Subject: Tracked carrier for our robotics courses

Hello,

We run robotics courses for colleges and clubs. Students build an arm, a camera mast or a sensor rig, and then need something strong to drive it about. We'd like a radio-controlled chassis on two metal tracks, with a flat top for the payload. We expect to take 300 a year.

It must carry 30 kg over level floors and yards, and turn on the spot with that load. Unladen it should reach 1.5 m/s, climb a 45 degree ramp and get over a 70 mm step. The ground is dry but rough, with stones and cable covers, so we want at least 30 mm clear under the body when it stands fully loaded.

Our shelves take 450 x 300 mm, 150 mm high. One person has to carry it unladen, so please aim for 7 kg with the battery in.

It runs at 12 V, with about 110 W for both drives in steady running. We supply the battery, a three-cell lithium pack of 138 x 46 x 25 mm and 380 g with an XT60 plug, and a receiver of 36 x 22 x 13 mm. Students swap the pack between lessons and must not need tools for it. They should be able to read the battery voltage from above.

One switch must stop both tracks, and a payload must not be able to press it by accident. The tracks must also stop if the radio signal drops out.

We can pay about 400 euros each, without battery and radio. How and where you have the parts made is up to you.

Regards,
Course workshop manager

**Design reasoning**

**Turning on the spot is the hard case**

I allow 7.7 kg for the chassis, so the loaded machine weighs 37.7 kg, or 370 N. On the level, with rolling drag at 8 % of the weight, each track pulls 370 x 0.08 / 2 = 15 N. Turning on the spot drags the ground run sideways. With 252 mm between the end road wheels, tracks 188 mm apart and ground friction of 0.5, that adds 0.5 x 370 x 252 / 4 / 188 = 62 N per track. The drives are sized for this 77 N, which takes the weight as spread evenly along the run.

**Motors at opposite corners**

A 40 W brushed motor with a 10:1 gearhead is 86 mm long with its terminals. The hull is 130 mm wide inside, so two in line need 172 mm and don't fit. Side by side at one end, one sprocket would still sit at least 23 mm further in than the other, even with the gearheads' offset shafts turned toward each other. I put the right motor at the tail and the left one at the nose. Each has the full width, and the battery and driver board fit between them.

**A sprocket between speed and torque**

Twelve teeth of 10 mm pitch at 800 rpm give 1.6 m/s with no load. A 750 rpm winding would give 1.5 m/s, and only about 1.47 m/s on the ground. Thirteen teeth would make up for that, but don't clear the left outrigger's nearest stay. The pitch radius is 19.3 mm, so the turn needs 77 N x 19.3 mm = 1.5 N m. The motor gives 0.51 N m at its rated 4.65 A and 1.75 N m at the controller's 15 A limit, for a few seconds. Sixteen teeth would need 2.0 N m, which the drive doesn't have. Eight would reach only 1.1 m/s.

At 1.75 N m the track pulls 91 N, centred 29 mm outside the gearhead's face. Left overhung, that puts 2.6 N m of bending on the gearhead. So the brass hub runs on as a hollow arbor, with a small ball bearing in its end. The bearing turns on a pin held by an outrigger plate outside the track, and takes just over half the pull. Two laser-cut stainless toothed discs, spaced apart on the hub, drive the links.

**Wheels hung over the middle of the track**

Fixed wheels are cheaper, but a stone would then lift the whole side onto one or two of them. I use six sprung arms a side. Carried from the hull wall, each would twist it locally on a 27 mm lever. Instead a 2 mm suspension plate stands over the track, 3 mm from the arms' plane, centre to centre, and spreads that twist over eight posts.

The price decides the wheels. Each is a pair of bare 608 ball bearings, one each side of the arm, with no moulded tyre or machined rim. The links' guide horns run between them. The idlers are pairs of 6202 bearings.

Each arm is a 3 mm stainless bell crank on a bronze bush, pulled by a tension spring. The springs rate 20 N/mm at the tail, 7.3 in the middle and 9.3 at the nose. The tail spring is stiffest because the track's pull, when driving forward, lifts the rearmost wheel. The track turns about 50 degrees there, so 91 N pushes with 2 x 91 x sin 25° = 77 N. Wheel travel is 6 mm at the tail and up to 14 mm elsewhere. The screw in each crank stops the droop at the end of a slot. Welded pins stop the lift, except at the nose, where the slot's other end does.

The plate is S355 steel, since only 2.2 mm of metal lies below each pivot hole.

**One die for the links**

The two tracks hold about 172 links, some 51,600 a year. That pays for a zinc die-casting die, while milling each link would not fit the price. The eyes are drilled in a jig, and headed steel pins are knurled into one link and run free in the next.

Everything else uses general tools. The hull, plates and discs are laser cut, and folded where needed. Sleeves, posts, axles and the lid's rails are turned or cut from bar.

**Hull, nose and lid**

The floor and end walls are one 1.5 mm folded sheet, welded between flat 2 mm side walls. The hull sits 2.5 degrees nose down. Its lower front corner is cut back 21.5 mm, since a square corner would stand about 12 mm ahead of the sloping track and meet a step first.

The payload stands on a 2 mm steel lid whose turned-down edges rest on the side walls. With 300 N along its middle, the moment is 300 x 130 / 4 = 9,750 N mm. Across the section through the cable port that gives about 72 MPa. DC01 may yield from 140 MPa, so a spread load is carried; one small foot isn't covered and must be worked out.

Two hand knobs release the lid, which swings up 100 degrees on hidden hinges. The battery lies between four welded angles under a hook-and-loop strap, so nobody needs a tool. Two aluminium rails along the lid's edges carry a wide payload over the knobs. The machine is carried by two webbing straps, one on the tail wall and one on the sloping panel at the nose.

**Switch, board and leads**

The main switch sits on a shelf under a 16 mm hole in the rear deck. Its button ends level with the deck's underside, so a flat load can't press it. It drops a relay that cuts both drives. The driver board stands on four posts. The voltmeter is in the fixed panel ahead of the lid, so no lead crosses a moving joint. The leads to the right motor, switch and receiver run in clips on the floor.

**Assembly and track tension**

The hull is welded and coated first. Then come the main switch, motors, posts and sprockets. Each suspension plate is built up on the bench and screwed to its posts, followed by idlers and outriggers, electrics, deck, tail strap and lid. Each track is laid round the wheels and closed by its last pin.

Each idler slides in slots and is clamped by one M6 screw from outside. The nut plate inside meets the hull's end and can't spin. The slots allow 7.5 mm, 2.5 mm of it by shifting the outrigger under its own screws. On the right the bearing meets the suspension plate, which leaves 6.4 mm.

**Against the brief**

- Size 450 x 300 x 150 mm: met. It is 267 mm wide over the screw heads, 123 mm high over the rails and 442 mm long over the straps.
- Mass 7 kg: missed. I expect about 7.7 kg; the steel hull and metal tracks cost the difference. The buyer must say what will do, brakes included.
- 30 kg on the level: met by the drives, at 0.3 N m of 0.51 rated. Long climbs with full load are limited to about 3.5 degrees.
- Turning with 30 kg: not shown. With the weight on six equal wheels a side, 75 mm from the middle on average, friction of 0.5 takes 0.5 x 370 x 75 / 188 + 15 = 89 N, or 1.7 N m of the 1.75 given for a few seconds. Just above that it stalls, so a stronger drive must be worked out; a lower gearing would cost the 1.5 m/s.
- 1.5 m/s unladen: met at 12 V, just missed on a part-used pack. With no load the tracks run at 12 x 10 mm x 800 / 60 = 1.6 m/s. Rolling drag takes about 2 % off that, so on the ground I expect about 1.57 m/s, and about 1.4 m/s fully loaded. Once the pack falls below about 11.5 V, 1.5 m/s is out of reach; at its nominal 11.1 V I expect about 1.45 m/s. Unless the buyer agrees to that, it takes a winding of about 830 rpm.
- 45 degree ramp, unladen: missed if it is smooth, else to be tested. It needs about 0.56 N m, a tenth over the rating, and ground friction of 1.0, which metal tracks won't find on a smooth ramp. Rubber pads would stall the loaded turn, so the buyer is to be asked for battens.
- 70 mm step: missed at a crawl. I estimate 45 mm nose first and 55 mm tail first; 70 mm needs a run-up. The buyer must say whether that will do.
- 30 mm clearance standing loaded: missed at the wheel screws' ends, which reach 7 mm inside the tracks with their undersides 13.5 mm up. They must be cut to 33 mm, level with the tracks' edges. The lowest lug is drawn 33 mm up, but the springs as fitted hold only about 327 N of the 370 N. How far it sinks, above all with the payload well forward, must be worked out, and the springs stiffened to suit.
- 12 V, 110 W: met, 2 x 12 x 4.65 = 112 W.
- Battery swap without tools: met, once the payload is off the lid. One screwed down needs hand screws, which aren't in the model yet.
- Voltage readable from above: met, by an upward window of 36 x 17.5 mm, if the payload leaves it clear.
- Flat top for the payload: met only in part. Eight screw heads stand 3 mm up near the lid's front edge, and the two knobs 8.5 mm at its rear. Between them the lid is flat for 186 mm, and 104 mm wide between the rails. A wider flat base stands on the rails, which are 12 mm high and so clear the knobs by 3.5 mm. They also give fingers a hold to open the lid. A payload on feet that miss the rails needs a board under it.
- Carrying by one person: met by the straps' size, to be tested in the hand. Each stands 35 mm off the hull, with 92 mm between its feet, and takes a whole hand. Low handles on the lid would leave a gap of 14.5 mm, which takes only fingertips, and the machine could be dropped. The straps sit at least 74 mm up, so they clear a 70 mm step. On the way into a 45 degree ramp the tail strap brushes the ground from about 37 degrees of pitch, and gives.
- One guarded switch to stop both tracks: missed on a slope, and in part by the guard. The switch cuts both drives, but there is no brake, so the machine rolls to rest and can run away downhill. Each motor needs a spring-applied brake that grips when power or signal fails, sized for the steepest slope. Whether one fits the 38 mm between each motor and the idler's nut plate opposite must be checked. The guard fails against a bolt end under 16 mm wide, and a base over the deck hides the button; a place on the tail wall must be worked out.
- Stop on lost signal: not shown. The controller's software isn't part of the design yet; it must be written, then tested.
- 400 euros: not costed. Bare bearings as wheels, sheet and bar parts, and one die for all links serve it.

Other points stay open. There are no dampers, and the tracks have no spring tensioner. In a loaded turn the slack upper run can rest on the suspension plate's edge; the horns have ramped ends so that they ride over the posts. A third return roller must be worked out to hold it clear.

**Next**

1. Work out the brakes and the other changes named above, and draw them into the model that follows, which has none yet.
2. Before release, test the brakes, loaded turn, handles, lost-signal stop, ramp with battens and clearance under a payload set well forward.
3. Cost the machine, brakes included, and get the buyer's answers before ordering the link die.

design.py (build123d, millimetres) builds the pieces and their assembly, and ends with product, the parts list, where each made piece names the folder of its shop programs. Its other words: bodies: what moves as one, the first standing still; joins: how the copies of a body hold; joints: a tree, each at 0 in the pose drawn; after: joints that move first; flexible: thin and springy; stops: copies that meet at the end of a range; loops: pins that close a linkage; rolls: how it runs on the floor; springs: their two ends; cables: drawn only; order: each copy with the way it comes from, and how far; show: about six seconds of the product at work; comes_out: pulls right out; along: threaded on before the wire is fixed; limp: a chain's hinge; in_place: wound, tied or threaded where it sits; carries: the load of its use; yearly: how many are made in a year; spec: the ratings, loads, sizes and flows of such a product; drives: what moves each axis; tools: tool points with their payload. Part 1 of 2:

FILE: design.py
"""Steel tracked robot chassis: two diagonal track drives, twelve sprung road wheels, a hinged lid.

X runs from the tail (deck) to the nose (display), Y to the left, Z up. The hull is raked nose down;
its sizes are (x, z) from the middle of its top face. The running gear is sized from the floor.
"""
from cmath import phase, rect
from math import acos, asin, atan, atan2, ceil, cos, degrees, dist, hypot, pi, radians, sin, sqrt, tan

from build123d import *


RIGHT, LEFT = -1, 1
SIDES = (RIGHT, LEFT)

# ---------------------------------------------------------------- hull
SHEET, FLOOR_T, BEND_R = 2, 1.5, 1.5
RAKE, TOP_HEIGHT = 2.5, 106
BAY_W, BAY_H = 130, 53
WALL_IN = BAY_W / 2
WALL_OUT = WALL_IN + SHEET
FLOOR_TOP = -SHEET - BAY_H
FLOOR_Z = FLOOR_TOP - FLOOR_T
TAIL_X, NOSE_X = -194.5, 184.5
TAIL_CHAMFER = 13.5
NOSE_CHAMFER = 21.5  # keeps the nose inside the tracks, so that they meet a 70 mm step first
PANEL_X, BROW_X, NOSE_DROP = 103.5, 165, 21.5
NOSE_TOP = -22.5
TUB_LINE = [(TAIL_X, -SHEET), (TAIL_X, FLOOR_Z + TAIL_CHAMFER), (TAIL_X + TAIL_CHAMFER, FLOOR_Z),
            (NOSE_X - NOSE_CHAMFER, FLOOR_Z), (NOSE_X, FLOOR_Z + NOSE_CHAMFER), (NOSE_X, NOSE_TOP)]
TAB_XS, TAB_L, TAB_PLAY = (-88, 62), 16, 0.2  # floor tabs that locate the side walls
SKIRT_X, SKIRT_Z = (-120, 96), -65.5
STUD_D, STUD_L, STUD_LUG_R = 5, 10, 6.5  # flush studs for the posts; the lower ones stand in lugs of the skirt
LAMP_Y, LAMP_Z, LAMP_D = 50, -11, 10
TAIL_SCREW_Y, TAIL_SCREW_Z = 20, -12
CLEAR = {3: 3.4, 4: 4.5, 5: 5.3, 6: 6.5}
CLINCH_HOLE, CLINCH_H = {3: 4.2, 4: 5.4, 5: 6.4}, 2

DECK_X, SEAM_X, SEAM = -196.5, -124.5, 0.4
DECK_HOLE_X, DECK_HOLES = -143.5, ((-49, 12), (0, 16), (49, 6))
DECK_TAB_W, DECK_TAB_Z, RELIEF = 16, -18, 1.2  # the tabs lie inside the tail wall
LEDGE_X, SHELF_X, SHELF_Z = (-134, -112), -153, -14  # cross member under the seam, with a shelf under the deck's holes
SWITCH_Y, SWITCH_D, SWITCH_HOLE = DECK_HOLES[1][0], 12, 12.2  # the main switch is pressed through the middle hole, where no payload can touch it
AERIAL_Y, GROMMET_HOLE = DECK_HOLES[2][0], 4  # a grommet grips the aerial under the small hole
KNOB_X, KNOB_Y, KNOB_D = -122, 37, 23

LID_END, LIP_X, LIP_H = 102, (-121.5, 100), 9
REBATE_X = (LIP_X[0] - 1.5, LIP_X[1] + 2.5)  # where the side walls step down for the lid's lips
LID_HOLES = ((-107.5, 41, 4), (-47.5, 41, 4), (-45, 28, 3), (24.5, 20, 3))  # x, y each side, diameter
PORT_X, PORT = -11.5, (23.5, 11.5)
RAIL, RAIL_X, RAIL_Y, RAIL_SPAN, RAIL_TAP = (196, 10, 12), -10, 57, 150, 5  # higher than the knobs, to carry a wide payload over them
HANDLE_Y, HANDLE_Z, HANDLE_W, HANDLE_T = 54, -30, 20, 2  # webbing straps on the tail wall and the panel's slope
HANDLE_LINE = [(-63, 0), (-46, 0), (-32, 35), (32, 35), (46, 0), (63, 0)]  # room for a whole hand, yet too short to reach the tracks
HANDLE_PLANES = (Plane(origin=(TAIL_X, 0, HANDLE_Z), x_dir=(0, 1, 0), z_dir=(-1, 0, 0)),
                 Plane(origin=(BROW_X + 11, 0, -11), x_dir=(0, 1, 0), z_dir=(1, 0, 1)))
METER_X, METER_HOLE = 121.5, (26.5, 45.5)

# Concealed gooseneck hinges
LEAF_XS, LEAF_YS, LEAF_EDGE = (79, 91.5), (19.5, 42.5), 5
HINGE_X, HINGE_Z, LID_SWING = 117, -9.5, 100
NECK_R, NECK_W, NECK_Y = 17.5, 10, 55
BRACKET_X, BRACKET_L, BRACKET_W, BRACKET_Z = 121.5, 35, 16, -22.5
BRACKET_SCREW_DX, BRACKET_SCREW_Z = 11, -16.5
HINGE_BUSH_D, HINGE_COLLAR_D, HINGE_PLAY = 6, 8, 0.3

# ---------------------------------------------------------------- track
PITCH, TRACK_W, TRACK_Y = 10, 40, 94
EYE_R, PAD_Z, WEB_Z, DRAFT = 2, 3, 0.8, 4
LINK_PLAY, PIN_HOLE, HINGE_HOLE, EYE_MOUTH = 0.2, 1.65, 1.7, 2.1
KNUCKLES = (4, 9.2, 16.8)  # where the fingers of the two ends change, from the middle outward
WINDOW = (11.4, 14.6)
HORN_H, HORN_FOOT, HORN_TIP = 3, (5, 3), (1.5, 1.7)  # guide horn between the paired wheels; its ends are ramps, so that a slack run rides over the posts
PIN_D, PIN_L, PIN_HEAD, PIN_KNURL, PIN_POINT = 1.6, 39.5, (2.6, 0.6), (1.75, 1.8), (1, 0.8)
HINGE_EYE_X = (HINGE_HOLE - PIN_D) / 2  # the running eye is set in by its play, so that a pulled track has the sprocket's pitch
GROUND_LINKS, RUN_LINKS = 26, 21
LINK_FOLD = 60  # degrees that two links fold either way; the sprocket asks for 30

# ---------------------------------------------------------------- suspension
B608, B6202, MF128 = (8, 22, 7, 12.5), (15, 35, 11, 21.4), (8, 12, 3.5, 9.4)  # bore, outside, width, inner ring
WHEEL_R = B608[1] / 2
WHEEL_Z = PAD_Z + EYE_R + WHEEL_R
PLATE_IN = 96
PLATE_OUT = PLATE_IN + SHEET
ARM_T, ARM_W, ARM_L, ARM_ANGLE, BOSS_R = 3, 7, 24.5, -63, 5.5
ARM_IN, ARM_OUT = TRACK_Y - ARM_T / 2, TRACK_Y + ARM_T / 2
CRANK_L, CRANK_ANGLE, SLOT_W, SLOT_END = 15, 77, 7, 133
PIVOT_XS = (-138, *range(-86, 115, 50))
PIVOT_Z = WHEEL_Z - ARM_L * sin(radians(ARM_ANGLE))
ANCHOR, LAST_ANCHOR = (29.3, 26.6), (25.6, 5.3)  # spring anchors, from the pivot
PLATE_X, PLATE_EDGE_Z, LUG_Z, LUG_W = (-154, 142.5), 40, 33, 10.5
TAIL_ROOT_R = 3  # the rearmost lug, which the pulling run loads, has a round root
PLATE_TOP, PLATE_STEP_X, PLATE_STEP_Z = -18.5, 66, -23
SPARE_HOLE = (12.5, 66.5, 4.2)
POSTS = [(x, -61.5) for x in (-113, -62.5, -13, 36.5, 88.5)] + [(-121, -24), (-22, -24), (117.5, -27.5)]
POST_FLATS, POST_TAP = 8, 10
ROLLERS = ((-61.5, -20), (46.5, -20))
BUSH_D, BUSH_COLLAR_D, BUSH_FLOAT = 7, 10, 0.3  # bronze pivot bush
SLEEVE_COLLAR_D, SLEEVE_COLLAR = 11, 3.5  # sleeves inside the wheel bearings
PEG_D, PEG_L, PEG_GROOVE, SPRING_Y = 6, 11.5, (4.6, 2), 87  # spring pegs
SPRING_D = 10  # of wire DH to EN 10270-1, wound without initial tension
SPRINGS = {"Tail spring": (1.8, 9.5, 2.8), "Spring": (1.5, 11.5, 2.5), "Short spring": (1.5, 9, 2)}  # wire, coils, stretch as fitted: 20, 7.3 and 9.3 N/mm
ARM_SPRINGS = ("Tail spring", *["Spring"] * 4, "Short spring")
# Bump stops, tail to nose: the first keeps the pulling run off the plate and the pivot, the next four keep the wheels off the posts and their screws.
SWINGS = (22, 45, 41, 36, 29, 36)
STOP_R, STOP_PIN = 23, (4, 6)  # each crank runs on to meet a pin that is stud welded behind the plate; the foremost meets the end of a shorter slot

# ---------------------------------------------------------------- end wheels
TAIL_AXIS, NOSE_AXIS = (-177, -27), (165, -29)
DRIVE_AXIS = {RIGHT: TAIL_AXIS, LEFT: NOSE_AXIS}
TENSION = {RIGHT: -0.3, LEFT: -0.2}  # where each idler is set in its slot; outward is tighter
TAIL_STAYS, NOSE_STAYS = ((-138.5, -23.5), (-121, -47)), ((101, -28), (138.5, -27.5), (103, -61))
IDLER_RIG, DRIVE_RIG, STAY_D = 117, 125.5, 8  # inner faces of the outriggers, which clear the heads of the track's pins
AXLE_SLOT, STAY_SLOT = 11, 7.5  # under the screws' heads
IDLER_TRAVEL = (AXLE_SLOT - 6) + (STAY_SLOT - 5)
IDLER_SPIGOT = (9, 1.8)  # the axle's inner end slides in a slot of the side wall
NUT_PLATE_W, NUT_PLATE_L, NUT_PLATE_T = 16, 30, 6  # its tail meets the hull's end, so one key sets the tension from outside
NUT_PLATE_LEAN = 45
IDLER_COLLAR_D, IDLER_GAP = 19, 5  # two bearings with the horns' way between them
TEETH, TIP_R, DISC_Y = 12, 21.7, 13  # the tips as ISO 606 has them for this pitch and barrel
PITCH_R = PITCH / 2 / sin(pi / TEETH)
BOLT_R, BOLTS, SPACER_D = 10.5, 3, 5
HUB_Y, HUB_D = 71.5, 27  # hub with a set screw on the shaft's flat
ARBOR_D, ARBOR_BORE = 14, (11, 31)  # the hub's hollow arbor pilots all three discs and holds the end bearing true to the shaft
END_DISC_D, END_DISC_Y, END_SEAT, STUB_D = 30, 118, (MF128[1] - 0.01, 3.5), 11
# 37 mm gearhead: offset 6 mm D shaft, 12 mm boss, six M3 on a 31 mm circle
GEARHEAD_D, GEARHEAD_L, CAN_D, CAN_L = 37, 24, 36, 57
SHAFT_D, SHAFT_L, SHAFT_FLAT, SHAFT_OFFSET, MOTOR_BOSS, MOTOR_PCD = 6, 21, 2.5, 7, (12, 6), 31

# ---------------------------------------------------------------- electrics
BOARD_X, BOARD, BOARD_T, BOARD_R, BOARD_HOLES, STANDOFF_L = 80, (100, 110), 1.6, 2, (92, 102), 8
BOARD_Z = FLOOR_Z + STANDOFF_L
# Connectors: x, y, height of the socket, height when plugged, pitch of the pins. No two that could be swapped are alike, but for the motors'.
XT60, XT30 = (8.2, 15.6, 15.5, 24, 7.2), (5.2, 10.2, 8, 13, 5)
XH4, XH3, XH2 = ((5.8, 2.4 + 2.5 * ways, 7, 10, 2.5) for ways in (4, 3, 2))
SOCKETS = {"battery": (XT60, (-42, -6)), "switch": (XH3, (-27, -3)), "right motor": (XT30, (44, 23)), "left motor": (XT30, (44, -23)),
           "receiver": (XH4, (-44, 34)), "meter": (XH2, (-44, 14))}
SOCKET_HOLES = {XT60: 4.5, XT30: 1.8}
BATTERY_X, BATTERY = -58, (138, 46, 25)
STRAP_W, STRAP_T = 20, 1.2
ANGLE_W, ANGLE_LEG, STRAP_SLOT, PAD = 30, 14, (24, 3, 8.5), (3, 26, 10)  # four angles box the pack in; slot: length, width, height of its middle
RECEIVER_AT, RECEIVER, TAPE_T = (-85, 51), (36, 22, 13), 1
PACK_WIRE, WIRE, THIN_WIRE = 3.6, 2.8, 1.3  # silicone wire of 2.5, 1.5 and 0.25 mm2
CLIP_XS, CLIP_Y, RECEIVER_CLIP_X, CLIP_L, CLIP_ROOM, CLIP_T = (-15, -92), 31, -28, 12, (10, 3.2), 1.4

HULL = Pos(0, 0, TOP_HEIGHT) * Rot(0, RAKE, 0)


def world(x, z):
    """A place on the raked hull, measured from the floor."""
    p = (HULL * Pos(x, 0, z)).position
    return p.X, p.Z


def polar(length, angle, origin=(0, 0)):
    return origin[0] + length * cos(radians(angle)), origin[1] + length * sin(radians(angle))


def idler_axis(side):
    x, z = DRIVE_AXIS[-side]
    return x - side * TENSION[side], z


def motor_holes(axis):
    centre = (axis[0] - SHAFT_OFFSET * (1 if axis[0] > 0 else -1), axis[1])
    return [polar(MOTOR_PCD / 2, a, centre) for a in range(30, 360, 60)]


PIVOTS = [(x, PIVOT_Z) for x in PIVOT_XS]
AXLES = [polar(ARM_L, ARM_ANGLE, p) for p in PIVOTS]
CRANKS = [polar(CRANK_L, CRANK_ANGLE, p) for p in PIVOTS]
ANCHORS = [(x + dx, z + dz) for (x, z), (dx, dz) in zip(PIVOTS, [ANCHOR] * 5 + [LAST_ANCHOR])]
HOOK = {name: (PEG_GROOVE[0] + wire) / 2 for name, (wire, *_) in SPRINGS.items()}  # a spring's end lies so far behind the middle of its peg
SPRING_L = {name: dist(anchor, crank) + 2 * HOOK[name] for name, anchor, crank in zip(ARM_SPRINGS, ANCHORS, CRANKS)}
STOP_LEAD = degrees(asin((ARM_W + STOP_PIN[0]) / 2 / STOP_R))
STOP_PINS = [polar(STOP_R, CRANK_ANGLE + swing + STOP_LEAD, p) for swing, p in zip(SWINGS[:-1], PIVOTS)]
STAYS = {RIGHT: (TAIL_STAYS, NOSE_STAYS), LEFT: (NOSE_STAYS, TAIL_STAYS)}  # at the sprocket, at the idler
LEAF_HOLES = [(x, y) for x in LEAF_XS for y in LEAF_YS]
RAIL_FEET = [(RAIL_X + e * RAIL_SPAN / 2, s * RAIL_Y) for s in SIDES for e in (-1, 1)]
STANDOFFS = [(BOARD_X + i * BOARD_HOLES[0] / 2, j * BOARD_HOLES[1] / 2) for i in (-1, 1) for j in (-1, 1)]
BRACKET_SCREWS = [(BRACKET_X + e * BRACKET_SCREW_DX, BRACKET_SCREW_Z) for e in (-1, 1)]
CLIPS = [(x, s * CLIP_Y) for s in SIDES for x in CLIP_XS] + [(RECEIVER_CLIP_X, RECEIVER_AT[1])]
BOTTOM = (Align.CENTER, Align.CENTER, Align.MIN)
TOP = (Align.CENTER, Align.CENTER, Align.MAX)


# ================================================================ sections and outlines
def folded(points, t, plane):
    """Section of a folded sheet whose outer face runs through the points, turning left."""
    with BuildSketch(plane) as section:
        with BuildLine():
            FilletPolyline(*points, radius=BEND_R + t)
            face = FilletPolyline(*inside_of(points, t), radius=BEND_R)
            Line(points[0], face @ 0)
            Line(points[-1], face @ 1)
        make_face()
    return section.sketch


def inside_of(points, t):
    """The corners of the inner face of such a sheet."""
    p = [complex(*q) for q in points]
    ways = [(b - a) / abs(b - a) for a, b in zip(p, p[1:])]
    moved = [q + 2j * t * u * v / (u + v) for q, u, v in zip(p, ways[:1] + ways, ways + ways[-1:])]
    return [(q.real, q.imag) for q in moved]


def drafted(points, foot, tip, angle):
    """Two sections to loft: the outline at the foot, and drawn in by the draft at the tip."""
    area = sum(a[0] * b[1] - a[1] * b[0] for a, b in zip(points, points[1:] + points[:1]))
    points = points if area > 0 else points[::-1]
    smaller = inside_of(points[-1:] + points + points[:1], abs(tip - foot) * tan(radians(angle)))[1:-1]
    return [Face(Wire.make_polygon([(x, y, z) for x, y in outline])) for outline, z in ((points, foot), (smaller, tip))]


def turned(*points):
    """Half section of a turned piece, as (diameter, z)."""
    with BuildSketch(Plane.XZ) as section:
        Polygon(*[(d / 2, z) for d, z in points], align=None)
    return section.sketch


def rounded(*corners):
    """An outline through corners (x, y) or (x, y, radius)."""
    with BuildSketch() as outline:
        Polygon(*[c[:2] for c in corners], align=None)
        for x, y, r in (c for c in corners if len(c) == 3):
            fillet(outline.vertices().sort_by_distance((x, y, 0))[0], r)
    return outline.sketch


# ================================================================ hull
def floor_openings():
    with BuildSketch() as openings:
        with Locations(*STANDOFFS):
            Circle(CLINCH_HOLE[3] / 2)
    return openings.sketch


def make_hull_tub():
    with BuildPart() as tub:
        extrude(folded(TUB_LINE, FLOOR_T, Plane.XZ), amount=WALL_IN, both=True)
        with Locations(*[(x, 0, FLOOR_Z) for x in TAB_XS]):
            Box(TAB_L, 2 * WALL_OUT, FLOOR_T, align=BOTTOM)
        with BuildSketch(Plane.YZ.offset(TAIL_X)):
            with Locations(*[(s * LAMP_Y, LAMP_Z) for s in SIDES]):
                Circle(LAMP_D / 2)
            with Locations(*[(s * HANDLE_Y, HANDLE_Z) for s in SIDES]):
                Circle(CLINCH_HOLE[4] / 2)
            with Locations(*[(s * TAIL_SCREW_Y, TAIL_SCREW_Z) for s in SIDES]):
                Circle(CLEAR[4] / 2)
        extrude(amount=FLOOR_T, mode=Mode.SUBTRACT)
        extrude(Pos(0, 0, FLOOR_Z) * floor_openings(), amount=FLOOR_T, mode=Mode.SUBTRACT)
    return tub.part


def side_wall(side):
    """One end takes the gearhead, the other the idler's axle."""
    brow = BROW_X - SHEET * sqrt(2)  # the underside of the panel's slope is x + z = brow
    outer = BEND_R + FLOOR_T
    with BuildPart() as wall:
        with BuildSketch():
            add(rounded(TUB_LINE[0], (*TUB_LINE[1], outer), (*TUB_LINE[2], outer),
                        (SKIRT_X[0] - 6, FLOOR_Z, 2), (SKIRT_X[0], SKIRT_Z, 3), (SKIRT_X[1], SKIRT_Z, 3), (SKIRT_X[1] + 6, FLOOR_Z, 2),
                        (*TUB_LINE[3], outer), (*TUB_LINE[4], outer), (NOSE_X, brow - NOSE_X), (brow + SHEET, -SHEET, 2),
                        (REBATE_X[1], -SHEET), (REBATE_X[1], -LIP_H), (REBATE_X[0], -LIP_H), (REBATE_X[0], -SHEET)))
            with Locations(*[(x, FLOOR_Z + FLOOR_T / 2) for x in TAB_XS]):
                Rectangle(TAB_L + TAB_PLAY, FLOOR_T + TAB_PLAY, mode=Mode.SUBTRACT)
            with Locations(*POSTS):
                Circle(STUD_LUG_R)
                Circle(STUD_D / 2, mode=Mode.SUBTRACT)
            with Locations(*BRACKET_SCREWS):
                Circle(CLEAR[4] / 2, mode=Mode.SUBTRACT)
            with Locations(DRIVE_AXIS[side]):
                Circle(MOTOR_BOSS[0] / 2 + 0.15, mode=Mode.SUBTRACT)
            with Locations(*motor_holes(DRIVE_AXIS[side])):
                Circle(CLEAR[3] / 2, mode=Mode.SUBTRACT)
            with Locations(DRIVE_AXIS[-side]):
                SlotCenterToCenter(IDLER_TRAVEL, IDLER_SPIGOT[0] + 0.3, mode=Mode.SUBTRACT)
        extrude(amount=SHEET)
    return wall.part


def make_right_side_wall():
    return side_wall(RIGHT)


def make_left_side_wall():
    return side_wall(LEFT)


def ledge_openings():
    with BuildSketch() as openings:
        with Locations(*[(KNOB_X, s * KNOB_Y) for s in SIDES]):
            Circle(CLINCH_HOLE[4] / 2)
        with Locations(*[(REBATE_X[0], s * WALL_IN) for s in SIDES]):  # room for the lid's bends
            Rectangle(20, 4, align=(Align.MIN, Align.CENTER))
    return openings.sketch


def shelf_openings():
    with BuildSketch() as openings:
        for y, d in ((SWITCH_Y, SWITCH_HOLE), (AERIAL_Y, GROMMET_HOLE)):
            with Locations((DECK_HOLE_X, y)):
                Circle(d / 2)
    return openings.sketch


def make_ledge():
    middle, web = (SHELF_Z - 2 * SHEET) / 2, LEDGE_X[0] + SHEET
    upper = [(LEDGE_X[1], -SHEET), (LEDGE_X[0], -SHEET), (LEDGE_X[0], middle)]
    lower = [(SHELF_X, SHELF_Z - SHEET), (web, SHELF_Z - SHEET), (web, middle)]
    with BuildPart() as ledge:
        for line in (upper, lower):
            extrude(folded(line, SHEET, Plane.XZ), amount=WALL_IN, both=True)
        extrude(ledge_openings(), amount=-2 * SHEET, mode=Mode.SUBTRACT)
        extrude(Pos(0, 0, SHELF_Z) * shelf_openings(), amount=-SHEET, mode=Mode.SUBTRACT)
    return ledge.part


def make_battery_stop():
    """Spot welded to the floor, its foot toward +x. Two are padded for the pack's ends, and two take its strap."""
    with BuildPart() as stop:
        extrude(folded([(0, ANGLE_LEG), (0, 0), (ANGLE_LEG, 0)], FLOOR_T, Plane.XZ), amount=ANGLE_W / 2, both=True)
        with BuildSketch(Plane.YZ):
            with Locations((0, STRAP_SLOT[2])):
                SlotOverall(*STRAP_SLOT[:2])
        extrude(amount=FLOOR_T, mode=Mode.SUBTRACT)
    return stop.part


DECK_TAB_X = TAIL_X + FLOOR_T
DECK_NOTCH_X = DECK_TAB_X + BEND_R + SHEET + 1


def deck_top():
    with BuildSketch() as top:
        with Locations((DECK_X, 0)):
            Rectangle(SEAM_X - SEAM - DECK_X, 2 * WALL_OUT, align=(Align.MIN, Align.CENTER))
        with Locations(*[(DECK_NOTCH_X, s * TAIL_SCREW_Y) for s in SIDES]):
            Rectangle(20, DECK_TAB_W + 2 * RELIEF, align=(Align.MAX, Align.CENTER), mode=Mode.SUBTRACT)
        for y, d in DECK_HOLES:
            with Locations((DECK_HOLE_X, y)):
                Circle(d / 2, mode=Mode.SUBTRACT)
    return top.sketch


def make_deck():
    with BuildPart() as deck:
        extrude(deck_top(), amount=-SHEET)
        for s in SIDES:
            line = [(DECK_NOTCH_X, 0), (DECK_TAB_X, 0), (DECK_TAB_X, DECK_TAB_Z)]
            extrude(folded(line, SHEET, Plane.XZ.offset(s * TAIL_SCREW_Y)), amount=DECK_TAB_W / 2, both=True)
        with BuildSketch(Plane.YZ.offset(DECK_TAB_X)):
            with Locations(*[(s * TAIL_SCREW_Y, TAIL_SCREW_Z) for s in SIDES]):
                Circle(CLINCH_HOLE[4] / 2)
        extrude(amount=SHEET, mode=Mode.SUBTRACT)
    return deck.part


def lid_openings():
    with BuildSketch() as openings:
        for x, y, d in LID_HOLES:
            with Locations((x, -y), (x, y)):
                Circle(d / 2)
        with Locations((PORT_X, 0)):
            Rectangle(*PORT)
        with Locations(*RAIL_FEET, *[(x, s * y) for x, y in LEAF_HOLES for s in SIDES]):
            Circle(CLEAR[3] / 2)
        for s in SIDES:  # notches for the knobs' studs
            SlotCenterPoint((SEAM_X, s * KNOB_Y), (KNOB_X, s * KNOB_Y), CLEAR[4])
    return openings.sketch


LID_FLAT_Y = WALL_OUT - BEND_R - SHEET


def make_lid():
    line = [(WALL_OUT, -LIP_H), (WALL_OUT, 0), (-WALL_OUT, 0), (-WALL_OUT, -LIP_H)]
    with BuildPart() as lid:
        extrude(folded(line, SHEET, Plane.YZ.offset(LIP_X[0])), amount=LIP_X[1] - LIP_X[0], dir=(1, 0, 0))
        with Locations((SEAM_X, 0, 0)):
            Box(LID_END - SEAM_X, 2 * LID_FLAT_Y, SHEET, align=(Align.MIN, Align.CENTER, Align.MAX))
        extrude(lid_openings(), amount=SHEET, dir=(0, 0, -1), mode=Mode.SUBTRACT)
    return lid.part


def make_display_panel():
    with BuildPart() as panel:
        extrude(folded([(BROW_X + NOSE_DROP, -NOSE_DROP), (BROW_X, 0), (PANEL_X, 0)], SHEET, Plane.XZ), amount=WALL_OUT, both=True)
        with Locations((METER_X, 0, 0)):
            Box(*METER_HOLE, SHEET, align=TOP, mode=Mode.SUBTRACT)
        with BuildSketch(HANDLE_PLANES[1]):
            with Locations(*[(s * HANDLE_Y, 0) for s in SIDES]):
                Circle(CLINCH_HOLE[4] / 2)
        extrude(amount=2 * SHEET, both=True, mode=Mode.SUBTRACT)
    return panel.part


BRACKET_HOLES = [(x - BRACKET_X, z + SHEET) for x, z in BRACKET_SCREWS] + [(e * (BRACKET_X - HINGE_X), HINGE_Z + SHEET) for e in (-1, 1)]


def make_hinge_bracket():
    """Spot welded under the panel; the same piece serves both sides. Its origin lies on the wall, under the panel."""
    with BuildPart() as bracket:
        line = [(0, BRACKET_Z + SHEET), (0, 0), (-BRACKET_W, 0)]
        extrude(folded(line, SHEET, Plane.YZ), amount=BRACKET_L / 2, both=True)
        with BuildSketch(Plane.XZ):
            with Locations(*BRACKET_HOLES):
                Circle(CLINCH_HOLE[4] / 2)
        extrude(amount=SHEET, mode=Mode.SUBTRACT)
    return bracket.part


LEAF_X = (LEAF_XS[0] - LEAF_EDGE, LEAF_XS[1] + LEAF_EDGE)
LEAF_BEND_Z = -2 * SHEET - BEND_R


def gooseneck():
    """The hinge arm's flange. Its spoke meets the bracket's edge when the lid has swung open."""
    edge = (BRACKET_X - BRACKET_L / 2 - HINGE_X, -2 * SHEET - HINGE_Z)
    spoke = degrees(atan2(edge[1], edge[0]) + asin(NECK_W / 2 / hypot(*edge))) + LID_SWING
    pivot, mid_r = (HINGE_X, HINGE_Z), NECK_R + NECK_W / 2
    with BuildSketch() as neck:
        SlotArc(Edge.make_three_point_arc(*[polar(mid_r, a, pivot) for a in (185, 220, spoke)]), NECK_W)
        with Locations(polar(mid_r / 2, spoke, pivot)):
            Rectangle(mid_r, NECK_W, rotation=spoke)
        with Locations(pivot):
            Circle(NECK_W / 2)
        Polygon((LEAF_X[0], LEAF_BEND_Z), (LEAF_X[0], -13), polar(mid_r, 195, pivot), (LEAF_X[1], LEAF_BEND_Z), align=None)
        with Locations(pivot):
            Circle(HINGE_BUSH_D / 2, mode=Mode.SUBTRACT)
    return neck.sketch


def make_left_hinge_arm():
    line = [(NECK_Y + SHEET, LEAF_BEND_Z - 1), (NECK_Y + SHEET, -SHEET), (LEAF_YS[0] - LEAF_EDGE, -SHEET)]
    with BuildPart() as arm:
        extrude(folded(line, SHEET, Plane.YZ.offset(LEAF_X[0])), amount=LEAF_X[1] - LEAF_X[0], dir=(1, 0, 0))
        extrude(Plane.XZ.offset(-NECK_Y) * gooseneck(), amount=SHEET, dir=(0, 1, 0))
        with Locations(*[(x, y, -SHEET) for x, y in LEAF_HOLES]):
            Hole(CLEAR[3] / 2, SHEET)
    return arm.part


def make_right_hinge_arm():
    left = make_left_hinge_arm()
    with BuildPart() as arm:
        mirror(left, about=Plane.XZ)
    return arm.part


HINGE_COLLAR = WALL_IN - 2 * SHEET - CLINCH_H - NECK_Y
HINGE_BUSH = dict(steps=[(HINGE_COLLAR_D, HINGE_COLLAR - 0.1), (HINGE_BUSH_D - 0.05, SHEET + HINGE_PLAY + 0.1)], bore=4.1, edge=0.2)


def stepped(steps, bore, edge=0.3):
    """A turned sleeve from its steps (diameter, length), with a lead-in at both ends."""
    points, z = [(bore, 0), (steps[0][0] - 2 * edge, 0), (steps[0][0], edge)], 0
    for k, (d, length) in enumerate(steps):
        points += [(d, z)] * (k > 0) + [(d, z + length)]
        z += length
    points[-1:] = [(d, z - edge), (d - 2 * edge, z), (bore, z)]
    with BuildPart() as sleeve:
        revolve(turned(*points), Axis.Z)
    return sleeve.part


def make_hinge_bush():
    return stepped(**HINGE_BUSH)


def make_rail():
    with BuildPart() as rail:
        Box(*RAIL, align=BOTTOM)
        chamfer(rail.edges().group_by(Axis.Z)[-1], 0.5)
        with GridLocations(RAIL_SPAN, 0, 2, 1):
            Cylinder(3 / 2, RAIL_TAP, align=BOTTOM, mode=Mode.SUBTRACT)  # tapped M3
            Cylinder(2.5 / 2, RAIL_TAP + 1, align=BOTTOM, mode=Mode.SUBTRACT)
    return rail.part


def make_handle():
    """A webbing strap, bowed as it stands when screwed down. Its z points away from the hull."""
    with BuildPart() as handle:
        with BuildSketch(Plane.XZ):
            Polygon(*HANDLE_LINE, *reversed(inside_of(HANDLE_LINE, HANDLE_T)), align=None)
        extrude(amount=HANDLE_W / 2, both=True)
        with Locations((-HANDLE_Y, 0, 0), (HANDLE_Y, 0, 0)):
            Cylinder(CLEAR[4] / 2, HANDLE_T, align=BOTTOM, mode=Mode.SUBTRACT)
    return handle.part


# ================================================================ suspension
def make_suspension_plate():
    lug = LUG_W / 2
    # The rearmost lug reaches as low as the others, to leave a web under its hole, and its corner is cut back to clear the track
    bottom = [(PLATE_X[0], 45.5, 2), (PIVOT_XS[0] - 5.5, LUG_Z, 3.5), (PIVOT_XS[0] + lug, LUG_Z, 2), (PIVOT_XS[0] + lug, PLATE_EDGE_Z, TAIL_ROOT_R)]
    for x in PIVOT_XS[1:4]:
        bottom += [(x - lug, PLATE_EDGE_Z), (x - lug, LUG_Z, 3.5), (x + lug, LUG_Z, 3.5), (x + lug, PLATE_EDGE_Z)]
    bottom += [(PIVOT_XS[4] - lug, PLATE_EDGE_Z), (PIVOT_XS[4] - lug, LUG_Z, 3.5), (126, LUG_Z, 3), (PLATE_X[1] + 1, PLATE_EDGE_Z - 0.5, 2)]
    top = [(*world(144.5, PLATE_STEP_Z + 1), 2), world(PLATE_STEP_X + 3, PLATE_STEP_Z + 1), (*world(PLATE_STEP_X - 2, PLATE_TOP), 3),
           (*world(-148, PLATE_TOP + 0.5), 3), (PLATE_X[0], 60, 10)]
    # The slot's end holds the head of the crank's screw when the wheel hangs free.
    inset = degrees((SLOT_W - HEAD[3][0]) / 2 / CRANK_L)
    start, ends = CRANK_ANGLE + inset, [SLOT_END] * 5 + [CRANK_ANGLE + SWINGS[-1] - inset]
    with BuildPart() as plate:
        with BuildSketch():
            add(rounded(*bottom, *top))
            with Locations(*[world(*p) for p in ROLLERS]):
                Circle(SLEEVE_COLLAR_D / 2 + 0.5)
            with Locations(world(*POSTS[3])):  # a web round the hole nearest the edge, under its screw's head
                Circle(HEAD[5][0] / 2)
            for pivot, end in zip(PIVOTS, ends):
                SlotArc(Edge.make_three_point_arc(*[polar(CRANK_L, a, pivot) for a in (start, (start + end) / 2, end)]), SLOT_W, mode=Mode.SUBTRACT)
            with Locations(*PIVOTS, *[world(*p) for p in (*POSTS, *ROLLERS)]):
                Circle(CLEAR[5] / 2, mode=Mode.SUBTRACT)
            with Locations(*[world(*p) for p in TAIL_STAYS + NOSE_STAYS]):
                Circle(CLINCH_HOLE[5] / 2, mode=Mode.SUBTRACT)
            with Locations(*ANCHORS):
                Circle(CLEAR[3] / 2, mode=Mode.SUBTRACT)
            with Locations(SPARE_HOLE[:2]):
                Circle(SPARE_HOLE[2] / 2, mode=Mode.SUBTRACT)
        extrude(amount=SHEET)
    return plate.part


ARM_HOLES = [((0, 0), BUSH_D), (polar(ARM_L, ARM_ANGLE), CLEAR[5]), (polar(CRANK_L, CRANK_ANGLE), 3.3)]


def make_swing_arm():
    with BuildPart() as arm:
        with BuildSketch():
            for length, angle in ((ARM_L, ARM_ANGLE), (STOP_R, CRANK_ANGLE)):
                with Locations(polar(length / 2, angle)):
                    SlotCenterToCenter(length, ARM_W, rotation=angle)
            with Locations((0, 0), polar(ARM_L, ARM_ANGLE)):
                Circle(BOSS_R)
            for place, d in ARM_HOLES:
                with Locations(place):
                    Circle(d / 2, mode=Mode.SUBTRACT)
        extrude(amount=ARM_T)
    return arm.part


PIVOT_BUSH = dict(steps=[(BUSH_COLLAR_D, PLATE_IN - ARM_OUT), (BUSH_D - 0.05, ARM_T + BUSH_FLOAT)], bore=5.1, edge=0.1)
WHEEL_SLEEVE = dict(steps=[(SLEEVE_COLLAR_D, SLEEVE_COLLAR), (B608[0] - 0.01, B608[2] - 0.3)], bore=5.1)
SPRING_PEG = dict(steps=[(PEG_D, PEG_L)], bore=3)  # tapped M3 through
PEG_GROOVES = (ARM_IN - SPRING_Y, PLATE_IN - SPRING_Y)  # one for the peg on an arm, one for the peg on the plate


def make_pivot_bush():
    return stepped(**PIVOT_BUSH)


def make_wheel_sleeve():
    return stepped(**WHEEL_SLEEVE)


def make_spring_peg():
    with BuildPart() as peg:
        add(stepped(**SPRING_PEG))
        for z in PEG_GROOVES:
            low, high = z - PEG_GROOVE[1] / 2, z + PEG_GROOVE[1] / 2
            revolve(turned((PEG_GROOVE[0], low), (PEG_D, low), (PEG_D, high), (PEG_GROOVE[0], high)), Axis.Z, mode=Mode.SUBTRACT)
    return peg.part


def tube(outside, bore, length):
    with BuildPart() as piece:
        Cylinder(outside / 2, length, align=BOTTOM)
        Hole(bore / 2)
    return piece.part


def tension_spring(name):
    """The coils as a plain tube, between two loops. Its length runs to the middle of the loops' wire."""
    wire, length = SPRINGS[name][0], SPRING_L[name]
    r = (SPRING_D - wire) / 2
    with BuildPart() as spring:
        with Locations((0, 0, 1.75 * r)):
            add(tube(SPRING_D, SPRING_D - 2 * wire, length - 3.5 * r))
        with Locations((0, 0, r), (0, 0, length - r)):
            Torus(r, wire / 2, rotation=(90, 0, 0))
        Box(2 * SPRING_D, 2 * SPRING_D, length, align=BOTTOM, mode=Mode.INTERSECT)
    return spring.part


def make_tail_spring():
    return tension_spring("Tail spring")


def make_spring():
    return tension_spring("Spring")


def make_short_spring():
    return tension_spring("Short spring")


POST_L, POST_BORE = PLATE_IN - WALL_OUT, 4.2


def make_post():
    """Of hexagon bar, so that a socket runs it onto its stud from outside."""
    with BuildPart() as post:
        with BuildSketch():
            RegularPolygon(POST_FLATS / 2, 6, major_radius=False)
        extrude(amount=POST_L)
        Hole(POST_BORE / 2)
        with Locations((0, 0, 0), (0, 0, POST_L - POST_TAP)):
            Cylinder(STUD_D / 2, POST_TAP, align=BOTTOM, mode=Mode.SUBTRACT)  # tapped M5
    return post.part


# ================================================================ outriggers and end wheels
def outrigger(axis, stays, nose_r, top, bottom, window):
    """A plate that narrows from its stays to a round nose about the axle, which it holds in a slot."""
    centre = complex(*world(*axis))
    way = 1 if centre.real > 0 else -1
    touch = []
    for corner, turn in ((complex(*top), way), (complex(*bottom), -way)):
        p = centre + rect(nose_r, phase(corner - centre) - turn * acos(nose_r / abs(corner - centre)))
        touch.append((p.real, p.imag))
    with BuildPart() as plate:
        with BuildSketch():
            add(rounded(touch[0], (*top, 4), (*bottom, 4), touch[1]))
            with Locations(world(*axis)):
                Circle(nose_r)
                SlotOverall(AXLE_SLOT, CLEAR[6], rotation=-RAKE, mode=Mode.SUBTRACT)
            add(rounded(*window), mode=Mode.SUBTRACT)
            with Locations(*[world(*p) for p in stays]):
                SlotOverall(STAY_SLOT, CLEAR[5], rotation=-RAKE, mode=Mode.SUBTRACT)
        extrude(amount=SHEET)
    return plate.part


def make_tail_outrigger():
    return outrigger(TAIL_AXIS, TAIL_STAYS, 10.5, (-107, 96.5), (-108.5, 55.5), [(-179.5, 85.5, 2), (-131, 84, 2), (-131.5, 73, 2)])


def make_nose_outrigger():
    return outrigger(NOSE_AXIS, NOSE_STAYS, 10, (94, 81), (94, 32.5), [(156, 66, 2), (111.5, 66.5, 1.5), (111.5, 50, 1.5)])


SHORT_STAY, LONG_STAY = (dict(steps=[(STAY_D, y - PLATE_OUT)], bore=5.2) for y in (IDLER_RIG, DRIVE_RIG))


def make_short_stay():
    return stepped(**SHORT_STAY)


def make_long_stay():
    return stepped(**LONG_STAY)


IDLER_YS = (TRACK_Y - IDLER_GAP / 2 - B6202[2], TRACK_Y + IDLER_GAP / 2)  # inner faces of the two bearings
IDLER_AXLE = dict(steps=[IDLER_SPIGOT, (IDLER_COLLAR_D, IDLER_YS[0] - WALL_OUT), (B6202[0] - 0.01, IDLER_RIG - IDLER_YS[0] - 0.3)], bore=6.2, edge=0.4)
IDLER_RING, IDLER_COLLAR = (dict(steps=[(IDLER_COLLAR_D, length)], bore=B6202[0] + 0.1) for length in (IDLER_GAP, IDLER_RIG - IDLER_YS[1] - B6202[2]))


def make_idler_axle():
    return stepped(**IDLER_AXLE)


def make_idler_ring():
    return stepped(**IDLER_RING)


def make_idler_collar():
    return stepped(**IDLER_COLLAR)


def nut_plate_outline():
    with BuildSketch() as outline:
        with Locations((0, NUT_PLATE_W / 2)):
            RectangleRounded(NUT_PLATE_W, NUT_PLATE_L, 2, align=(Align.CENTER, Align.MAX))
    return outline.sketch


def make_idler_nut_plate():
    with BuildPart() as plate:
        extrude(nut_plate_outline(), amount=NUT_PLATE_T)
        Hole(6 / 2)  # tapped M6
    return plate.part


DISC_YS = (TRACK_Y - DISC_Y - SHEET / 2, TRACK_Y + DISC_Y - SHEET / 2)
HUB_L = DISC_YS[0] - HUB_Y
BOLT_HOLES = [polar(BOLT_R, 60 + k * 360 / BOLTS) for k in range(BOLTS)]
HUB_END, HUB_EDGE, BORE_LEAD = END_DISC_Y + SHEET - HUB_Y, 0.3, 0.5
SPROCKET_HUB = dict(steps=[(HUB_D, HUB_L), (ARBOR_D - 0.05, HUB_END - HUB_L)], bore=SHAFT_D, edge=HUB_EDGE)
DISC_BORE = ARBOR_D + 0.15
LONG_SPACER, SHORT_SPACER = (dict(steps=[(SPACER_D, b - a - SHEET)], bore=3.1, edge=0.2) for a, b in (DISC_YS, (DISC_YS[1], END_DISC_Y)))


def make_sprocket_hub():
    (seat, deep), (hollow, long) = END_SEAT, ARBOR_BORE
    with BuildPart() as hub:
        add(stepped(**SPROCKET_HUB))
        revolve(turned((0, HUB_END), (seat + 2 * HUB_EDGE, HUB_END), (seat, HUB_END - HUB_EDGE), (seat, HUB_END - deep), (hollow, HUB_END - deep),
                       (hollow, HUB_END - long), (0, HUB_END - long - 0.3 * hollow)), Axis.Z, mode=Mode.SUBTRACT)
        Cone(SHAFT_D / 2 + BORE_LEAD, 0, SHAFT_D / 2 + BORE_LEAD, align=BOTTOM, mode=Mode.SUBTRACT)  # lead-in for the motor's shaft
        with Locations(*BOLT_HOLES):
            Hole(3 / 2)  # tapped M3
        with BuildSketch(Plane.YZ):
            with Locations((0, HUB_L / 2)):
                Circle(4 / 2)  # tapped M4 for the set screw
        extrude(amount=HUB_D, mode=Mode.SUBTRACT)
    return hub.part


def make_sprocket_disc():
    """The links' barrels seat between the teeth; each flank is an arc about the next seat."""
    seat, step = EYE_R + 0.05, 360 / TEETH
    flank = PITCH - seat
    tip = degrees(acos((PITCH_R ** 2 + TIP_R ** 2 - flank ** 2) / (2 * PITCH_R * TIP_R)))
    with BuildPart() as disc:
        with BuildSketch():
            with BuildLine():
                for a in (k * step for k in range(TEETH)):
                    here, after = polar(PITCH_R, a), polar(PITCH_R, a + step)
                    rise, fall = polar(seat, a + 90 + step / 2, here), polar(seat, a - 90 + step / 2, after)
                    ThreePointArc(polar(seat, a - 90 - step / 2, here), polar(PITCH_R - seat, a), rise)
                    RadiusArc(rise, polar(TIP_R, a + step - tip), -flank)
                    Line(polar(TIP_R, a + step - tip), polar(TIP_R, a + tip))
                    RadiusArc(polar(TIP_R, a + tip), fall, -flank)
            make_face()
            Circle(DISC_BORE / 2, mode=Mode.SUBTRACT)
            with Locations(*BOLT_HOLES):
                Circle(3.2 / 2, mode=Mode.SUBTRACT)
        extrude(amount=SHEET)
    return disc.part


def make_bearing_disc():
    with BuildPart() as disc:
        Cylinder(END_DISC_D / 2, SHEET, align=BOTTOM)
        Hole(DISC_BORE / 2)
        with Locations(*BOLT_HOLES):
            Hole(3.2 / 2)
    return disc.part


def make_long_spacer():
    return stepped(**LONG_SPACER)


def make_short_spacer():
    return stepped(**SHORT_SPACER)


FLANGE = (13.6, 0.8)
END_BEARING_Y = END_DISC_Y + SHEET + FLANGE[1] - MF128[2]
STUB_AXLE = dict(steps=[(STUB_D, DRIVE_RIG - END_BEARING_Y - MF128[2] - 0.7), (MF128[3] - 0.2, 0.7), (MF128[0] - 0.01, MF128[2] + 0.5)],
                 bore=6, edge=0.2)  # tapped M6 through


def make_stub_axle():
    return stepped(**STUB_AXLE)


# ================================================================ track
def link_casting():
    """Pins at x = 0 and x = PITCH, the tread toward +z. The die parts in the plane of the pins."""
    gap, half = EYE_R + LINK_PLAY, TRACK_W / 2
    centre, inner, outer = KNUCKLES
    far, back, front = PITCH - gap, -EYE_R - 1, PITCH + EYE_R + 1
    middle = [(back, centre), (gap, centre), (gap, inner), (back, inner), (back, WINDOW[0]), (far, WINDOW[0]), (far, inner - LINK_PLAY),
              (front, inner - LINK_PLAY), (front, centre + LINK_PLAY), (far, centre + LINK_PLAY)]
    wing = [(back, WINDOW[1]), (far, WINDOW[1]), (far, outer + LINK_PLAY), (front, outer + LINK_PLAY), (front, half), (far, half), (gap, outer), (back, outer)]
    pad = [(2.3, 9.4), (1.6, 9.4), (-0.6, 13.6), (-0.6, 14.4), (0.6, 14.4), (2.3, 11.2), (6, 6.3), (7.7, 6.3)]
    recess = [(4.2, 15.7), (7, 15.7), (7, 18.2)]
    across = lambda points: [(x, -y) for x, y in reversed(points)]
    with BuildPart() as link:
        for outline in (middle + across(middle), wing, across(wing)):
            for way in (1, -1):
                loft(drafted(outline, 0, way * PAD_Z, DRAFT), ruled=True)
        with BuildSketch(Plane.XZ.offset(-TRACK_W)):
            with Locations((0, 0), (PITCH, 0)):
                Circle(EYE_R)
            with Locations((0, -EYE_R)):
                Rectangle(PITCH, EYE_R + WEB_Z, align=(Align.MIN, Align.MIN))
        extrude(amount=2 * TRACK_W, mode=Mode.INTERSECT)
        with GridLocations(0, 2 * DISC_Y, 1, 2):  # the barrels that the sprocket drives
            Cylinder(EYE_R, WINDOW[1] - WINDOW[0] + 1, rotation=(90, 0, 0))
        loft(drafted(pad + across(pad), 0, PAD_Z, DRAFT), ruled=True)
        for z, size in ((-EYE_R, HORN_FOOT), (-EYE_R - HORN_H, HORN_TIP)):
            with BuildSketch(Plane.XY.offset(z)):
                with Locations((PITCH / 2, 0)):
                    Rectangle(*size)
        loft(ruled=True)
        for outline in (recess, across(recess)):
            loft(drafted(outline, WEB_Z, 0, 3 * DRAFT), ruled=True, mode=Mode.SUBTRACT)
        with Locations((6, 0, PAD_Z)):
            Cone(0.8, 1, 0.6, align=TOP, mode=Mode.SUBTRACT)
    return link.part


EYES = ((HINGE_EYE_X, HINGE_HOLE, KNUCKLES[2]), (PITCH, PIN_HOLE, TRACK_W / 2))  # x, diameter, y of the mouths


def make_track_link():
    with BuildPart() as link:
        add(link_casting())
        for x, d, mouth in EYES:
            with Locations(*[Pos(x, s * mouth, 0) * Rot(-90 * s, 0, 0) for s in SIDES]):
                CounterSinkHole(d / 2, EYE_MOUTH / 2, mouth + 1, 90)
    return link.part


PIN_PROFILE = [(0, -PIN_L), (PIN_POINT[0], -PIN_L), (PIN_D, PIN_POINT[1] - PIN_L), (PIN_D, -PIN_KNURL[1] - 0.2), (PIN_KNURL[0], -PIN_KNURL[1]),
               (PIN_KNURL[0], 0), (PIN_HEAD[0], 0), (PIN_HEAD[0], PIN_HEAD[1] - 0.2), (PIN_HEAD[0] - 0.4, PIN_HEAD[1]), (0, PIN_HEAD[1])]


def make_track_pin():
    with BuildPart() as pin:
        revolve(turned(*PIN_PROFILE), Axis.Z)
    return pin.part


def end_run(start, wheel, centre, radius):
    """Pins (x + iz) from the end of the ground run, past the last road wheel and over the end wheel, which lies toward +x."""
    pins = [start + rect(PITCH, 2 * atan((start - wheel).real / (WHEEL_R + EYE_R)))]
    reach = abs(centre - pins[0])
    count = round(sqrt(reach ** 2 - radius ** 2) / PITCH)
    heading = phase(centre - pins[0]) - acos((reach ** 2 + (count * PITCH) ** 2 - radius ** 2) / (2 * reach * count * PITCH))
    pins += [pins[0] + rect(k * PITCH, heading) for k in range(1, count + 1)]
    step = 2 * asin(PITCH / 2 / radius)
    while phase(pins[-1] - centre) + step < radians(115):
        pins.append(centre + (pins[-1] - centre) * rect(1, step))
    return pins


def hang(crests, sag, count):
    """Pins along spans that sag between the crests (sag is that of a 100 mm span)."""
    def height(x):
        a, b = next(((a, b) for a, b in zip(crests, crests[1:]) if x < b.real), crests[-2:])
        return a.imag + (x - a.real) * (b - a).imag / (b - a).real - sag * (x - a.real) * (b.real - x) / 50 ** 2

    pins = [crests[0]]
    for _ in range(count):
        step = PITCH
        for _ in range(5):
            step = rect(PITCH, phase(complex(step.real, height(pins[-1].real + step.real) - pins[-1].imag)))
        pins.append(pins[-1] + step)
    return pins


def top_run(start, end):
    """Pins of the upper run: a whole number of links, lying on both return rollers."""
    rollers = [complex(*world(*p)) for p in ROLLERS]
    crests = [start, *[r + 1j * (WHEEL_R + EYE_R) for r in rollers], end]
    count = ceil(sum(abs(b - a) for a, b in zip(crests, crests[1:])) / PITCH)
    for _ in range(8):
        low, high = 0, 20
        while high - low > 1e-5:
            pins = hang(crests, (low + high) / 2, count)
            low, high = ((low + high) / 2, high) if pins[-1].real > end.real else (low, (low + high) / 2)
        for k, r in enumerate(rollers, 1):
            lies = min(abs(a + (b - a) * min(max(((r - a) / (b - a)).real, 0), 1) - r) for a, b in zip(pins, pins[1:]))
            crests[k] += 1j * (WHEEL_R + EYE_R - lies)
    return pins[1:-1]


def track_pins(side):
    """All pins of one track, tail to nose along the top, and the angle at which its sprocket stands."""
    flip = lambda p: -p.conjugate()
    first, last = complex(*AXLES[0]), complex(*AXLES[-1])
    ground = [complex((first + last).real / 2 + (GROUND_LINKS / 2 - k) * PITCH, PAD_Z) for k in range(GROUND_LINKS + 1)]
    sprocket = (complex(*world(*DRIVE_AXIS[side])), PITCH_R)
    idler = (complex(*world(*idler_axis(side))), hypot(B6202[1] / 2 + EYE_R, PITCH / 2))
    tail, nose = (sprocket, idler)[::-side]
    up = [flip(p) for p in end_run(flip(ground[-1]), flip(first), flip(tail[0]), tail[1])]
    down = end_run(ground[0], last, *nose)
    seated = (up if side == RIGHT else down)[-1]
    return ground + up + top_run(up[-1], down[-1]) + down[::-1], degrees(phase(seated - sprocket[0]))


# ================================================================ bought parts
HEAD = {3: (5.5, 2.5), 4: (7, 3), 5: (8.5, 4), 6: (10, 5)}  # ISO 4762: head diameter, key
LOCK_NUT = {3: (5.5, 2.4, 4), 5: (8, 4.7, 6.2)}
WASHER = {4: (4.3, 9, 0.8), 5: (5.3, 10, 1)}  # ISO 7089
CLINCH = {4: 7.9, 5: 8.7}


def socket_screw(profile, key, top, depth):
    with BuildPart() as screw:
        revolve(turned(*profile), Axis.Z)
        with BuildSketch(Plane.XY.offset(top)):
            RegularPolygon(key / 2, 6, major_radius=False)
        extrude(amount=-depth, mode=Mode.SUBTRACT)
    return screw.part


def shank(d, length):
    return [(0, -length), (0.78 * d, -length), (d, 0.11 * d - length), (d, 0)]


def cap_screw(d, length):
    head, key = HEAD[d]
    return socket_screw([*shank(d, length), (head, 0), (head, 0.9 * d), (0.9 * head, d), (0, d)], key, d, 0.55 * d)


def button_screw(d, length):
    head, high = 1.9 * d, 0.55 * d
    dome = [(head, 0), (head, 0.15 * high), (0.9 * head, 0.4 * high), (0.7 * head, 0.75 * high), (0.45 * head, high), (0, high)]
    return socket_screw(shank(d, length) + dome, d / 2 + 0.5, high, 0.6 * high)


def set_screw(d, length):
    return socket_screw([*shank(d, length), (0, 0)], d / 2, 0, 3)


def lock_nut(d):
    flats, hexagon, high = LOCK_NUT[d]
    with BuildPart() as nut:
        with BuildSketch():
            RegularPolygon(flats / 2, 6, major_radius=False)
        extrude(amount=hexagon)
        with Locations((0, 0, hexagon)):
            Cone(0.47 * flats, 0.4 * flats, high - hexagon, align=BOTTOM)
        Hole(d / 2)
    return nut.part


def washer(bore, outside, thick):
    return tube(outside, bore, thick)


def clinch_nut(d):
    with BuildPart() as nut:
        revolve(turned((d, -0.9), (CLINCH_HOLE[d], -0.9), (CLINCH_HOLE[d], 0), (CLINCH[d], 0), (CLINCH[d], CLINCH_H), (d, CLINCH_H)), Axis.Z)
    return nut.part


def sheet_stud(d, length):
    """At z = 0 a clinch stud's head lies flush in the sheet's far face, and a weld pin's foot on its near face."""
    with BuildPart() as stud:
        Cylinder(d / 2, length, align=BOTTOM)
        chamfer(stud.edges().sort_by(Axis.Z)[-1], 0.12 * d)
    return stud.part


def inner_ring(size):
    return tube(size[3], size[0], size[2])


def outer_ring(size):
    """With its two shields, which lie a little below the faces."""
    _, outside, width, inner = size
    bore, rim = inner + 0.55, outside - (outside - inner) / 4
    face = [(bore, 0.3), (rim - 1.2, 0.3), (rim - 1.2, 0.6), (rim, 0.6), (rim, 0), (outside - 0.6, 0), (outside, 0.3)]
    with BuildPart() as ring:
        revolve(turned(*face, *[(d, width - z) for d, z in reversed(face)]), Axis.Z)
    return ring.part


def make_end_bearing_outer():
    _, outside, width, inner = MF128
    with BuildPart() as ring:
        revolve(turned((inner + 0.4, 0), (outside, 0), (outside, width - FLANGE[1]), (FLANGE[0], width - FLANGE[1]),
                       (FLANGE[0], width), (inner + 0.4, width)), Axis.Z)
    return ring.part


MOTOR_TAPS = [polar(MOTOR_PCD / 2, a, (-SHAFT_OFFSET, 0)) for a in range(30, 360, 60)]
MOTOR_L, TERMINAL_R = GEARHEAD_L + CAN_L, 10

def make_gearmotor():
    """Its origin is the shaft's middle in the mounting face."""
    with BuildPart() as motor:
        with Locations((-SHAFT_OFFSET, 0, 0)):
            Cylinder(GEARHEAD_D / 2, GEARHEAD_L, align=TOP)
            Cylinder(CAN_D / 2, MOTOR_L, align=TOP)
        fillet(motor.edges().sort_by(Axis.Z)[0], 1.5)
        with Locations((-SHAFT_OFFSET, 0, -MOTOR_L)):
            Cylinder(13 / 2, 3.5, align=TOP)
            with GridLocations(0, 2 * TERMINAL_R, 1, 2):
                Box(4, 0.8, 5, align=TOP)
        Cylinder(MOTOR_BOSS[0] / 2, MOTOR_BOSS[1], align=BOTTOM)
        with Locations((0, 0, -12)):
            Cylinder(SHAFT_D / 2 + 0.015, 20, align=BOTTOM, mode=Mode.SUBTRACT)
        with Locations(*MOTOR_TAPS):
            Cylinder(3 / 2, 6, align=TOP, mode=Mode.SUBTRACT)
    return motor.part


def make_motor_shaft():
    with BuildPart() as shaft:
        with Locations((0, 0, -11.9)):
            Cylinder(SHAFT_D / 2 - 0.01, SHAFT_L + 11.9, align=BOTTOM)
        with Locations((SHAFT_FLAT, 0, MOTOR_BOSS[1] + 0.5)):
            Box(2, SHAFT_D, SHAFT_L, align=(Align.MIN, Align.CENTER, Align.MIN), mode=Mode.SUBTRACT)
    return shaft.part


KNOB_STUD = 10


def make_star_knob():
    with BuildPart() as knob:
        with BuildSketch(Plane.XY.offset(2.5)) as star:
            Circle(KNOB_D / 2)
            with PolarLocations(KNOB_D / 2 + 2.8, 6, start_angle=30):
                Circle(5, mode=Mode.SUBTRACT)
            fillet(star.vertices(), 1.5)
        extrude(amount=7)
        revolve(turned((0, 0), (KNOB_D + 1, 0), (KNOB_D + 1, 6.8), (15, 7.9), (8, 8.4), (0, 8.5)), Axis.Z, mode=Mode.INTERSECT)
        revolve(turned(*shank(4, KNOB_STUD), (12.5, 0), (13, 2.5), (0, 2.5)), Axis.Z)
    return knob.part


BEZEL, GLASS, METER_DEPTH = (29, 48, 3), (17.5, 36), 17


def make_voltmeter():
    with BuildPart() as meter:
        Box(*BEZEL, align=BOTTOM)
        chamfer(meter.edges().group_by(Axis.Z)[-1], 0.6)
        Box(METER_HOLE[0] - 0.3, METER_HOLE[1] - 0.3, METER_DEPTH, align=TOP)
        with BuildSketch(Plane.XY.offset(BEZEL[2])):
            Rectangle(GLASS[0] + 4, GLASS[1] + 4)
        extrude(amount=-2, taper=45, mode=Mode.SUBTRACT)
        Box(*GLASS, 1, align=BOTTOM, mode=Mode.SUBTRACT)
        with BuildSketch(Plane.YZ):  # spring catches under the panel
            for s in SIDES:
                edge = METER_HOLE[1] / 2
                Polygon(*[(s * y, z) for y, z in ((edge - 1, -SHEET), (edge + 0.5, -SHEET), (edge - 1, -12))[::-s]], align=None)
        extrude(amount=4, both=True)
    return meter.part


def block(length, width, height, r=0):
    with BuildPart() as piece:
        Box(length, width, height, align=BOTTOM)
        if r:
            fillet(piece.edges().filter_by(Axis.X), r)
    return piece.part


SWITCH_BODY, SWITCH_BUSH, BUTTON, SWITCH_TAB = (14, 13), 6, (10, -SHELF_Z), (2.5, 5)  # tabs: from the middle, length
SWITCH_NUT = (14, 2.5)
SWITCH_Z = SHELF_Z - SHEET


def make_main_switch():
    """Its origin lies on the shoulder behind the panel. The button ends level with the deck's underside."""
    with BuildPart() as switch:
        Cylinder(BUTTON[0] / 2, BUTTON[1], align=BOTTOM)
        fillet(switch.edges().sort_by(Axis.Z)[-1], 1)
        Cylinder(SWITCH_D / 2, SWITCH_BUSH, align=BOTTOM)
        Cylinder(SWITCH_BODY[0] / 2, SWITCH_BODY[1], align=TOP)
        with Locations(*[(s * SWITCH_TAB[0], 0, -SWITCH_BODY[1]) for s in SIDES]):
            Box(0.5, 2.8, SWITCH_TAB[1], align=TOP)
    return switch.part


def make_switch_nut():
    with BuildPart() as nut:
        with BuildSketch():
            RegularPolygon(SWITCH_NUT[0] / 2, 6, major_radius=False, rotation=30)
            Circle(SWITCH_D / 2, mode=Mode.SUBTRACT)
        extrude(amount=SWITCH_NUT[1])
    return nut.part


def make_grommet():
    lip = GROMMET_HOLE + 2
    side = [(THIN_WIRE, 1.5), (lip - 1.5, 1.5), (lip, 0), (GROMMET_HOLE, 0)]
    with BuildPart() as grommet:
        revolve(turned(*side, *[(d, -SHEET - z) for d, z in reversed(side)]), Axis.Z)
    return grommet.part


def make_cable_clip():
    wide, high = CLIP_ROOM
    with BuildPart() as clip:
        with BuildSketch(Plane.YZ):
            RectangleRounded(wide + 2 * CLIP_T, high + 2 * CLIP_T, 1, align=(Align.CENTER, Align.MIN))
            with Locations((-wide / 2, CLIP_T)):
                Rectangle(wide, high, align=(Align.MIN, Align.MIN), mode=Mode.SUBTRACT)
                Rectangle(2 * wide, 1, align=(Align.MIN, Align.MIN), mode=Mode.SUBTRACT)  # the finger lifts to let the wires in
        extrude(amount=CLIP_L / 2, both=True)
    return clip.part


def make_battery_strap():
    """Over the pack, out through the slot of each side stop, and back onto itself."""
    t, side, top = STRAP_T, BATTERY[1] / 2, BATTERY[2]
    bar, back = STRAP_SLOT[2] + STRAP_SLOT[1] / 2, side + t + FLOOR_T
    with BuildPart() as strap:
        with BuildSketch(Plane.YZ):
            Polygon((0, top), (side, top), (side, bar - t), (back + t, bar - t), (back + t, ANGLE_LEG + 0.5), (side + 2 * t, ANGLE_LEG + 4),
                    (side + 2 * t, top - 1), (side + t, top + t), (0, top + t), align=None)
            Polygon((side + t, bar), (back, bar), (back, ANGLE_LEG), (side + t, ANGLE_LEG + 3.5), align=None, mode=Mode.SUBTRACT)
            mirror(about=Plane.YZ)
        extrude(amount=STRAP_W / 2, both=True)
    return strap.part
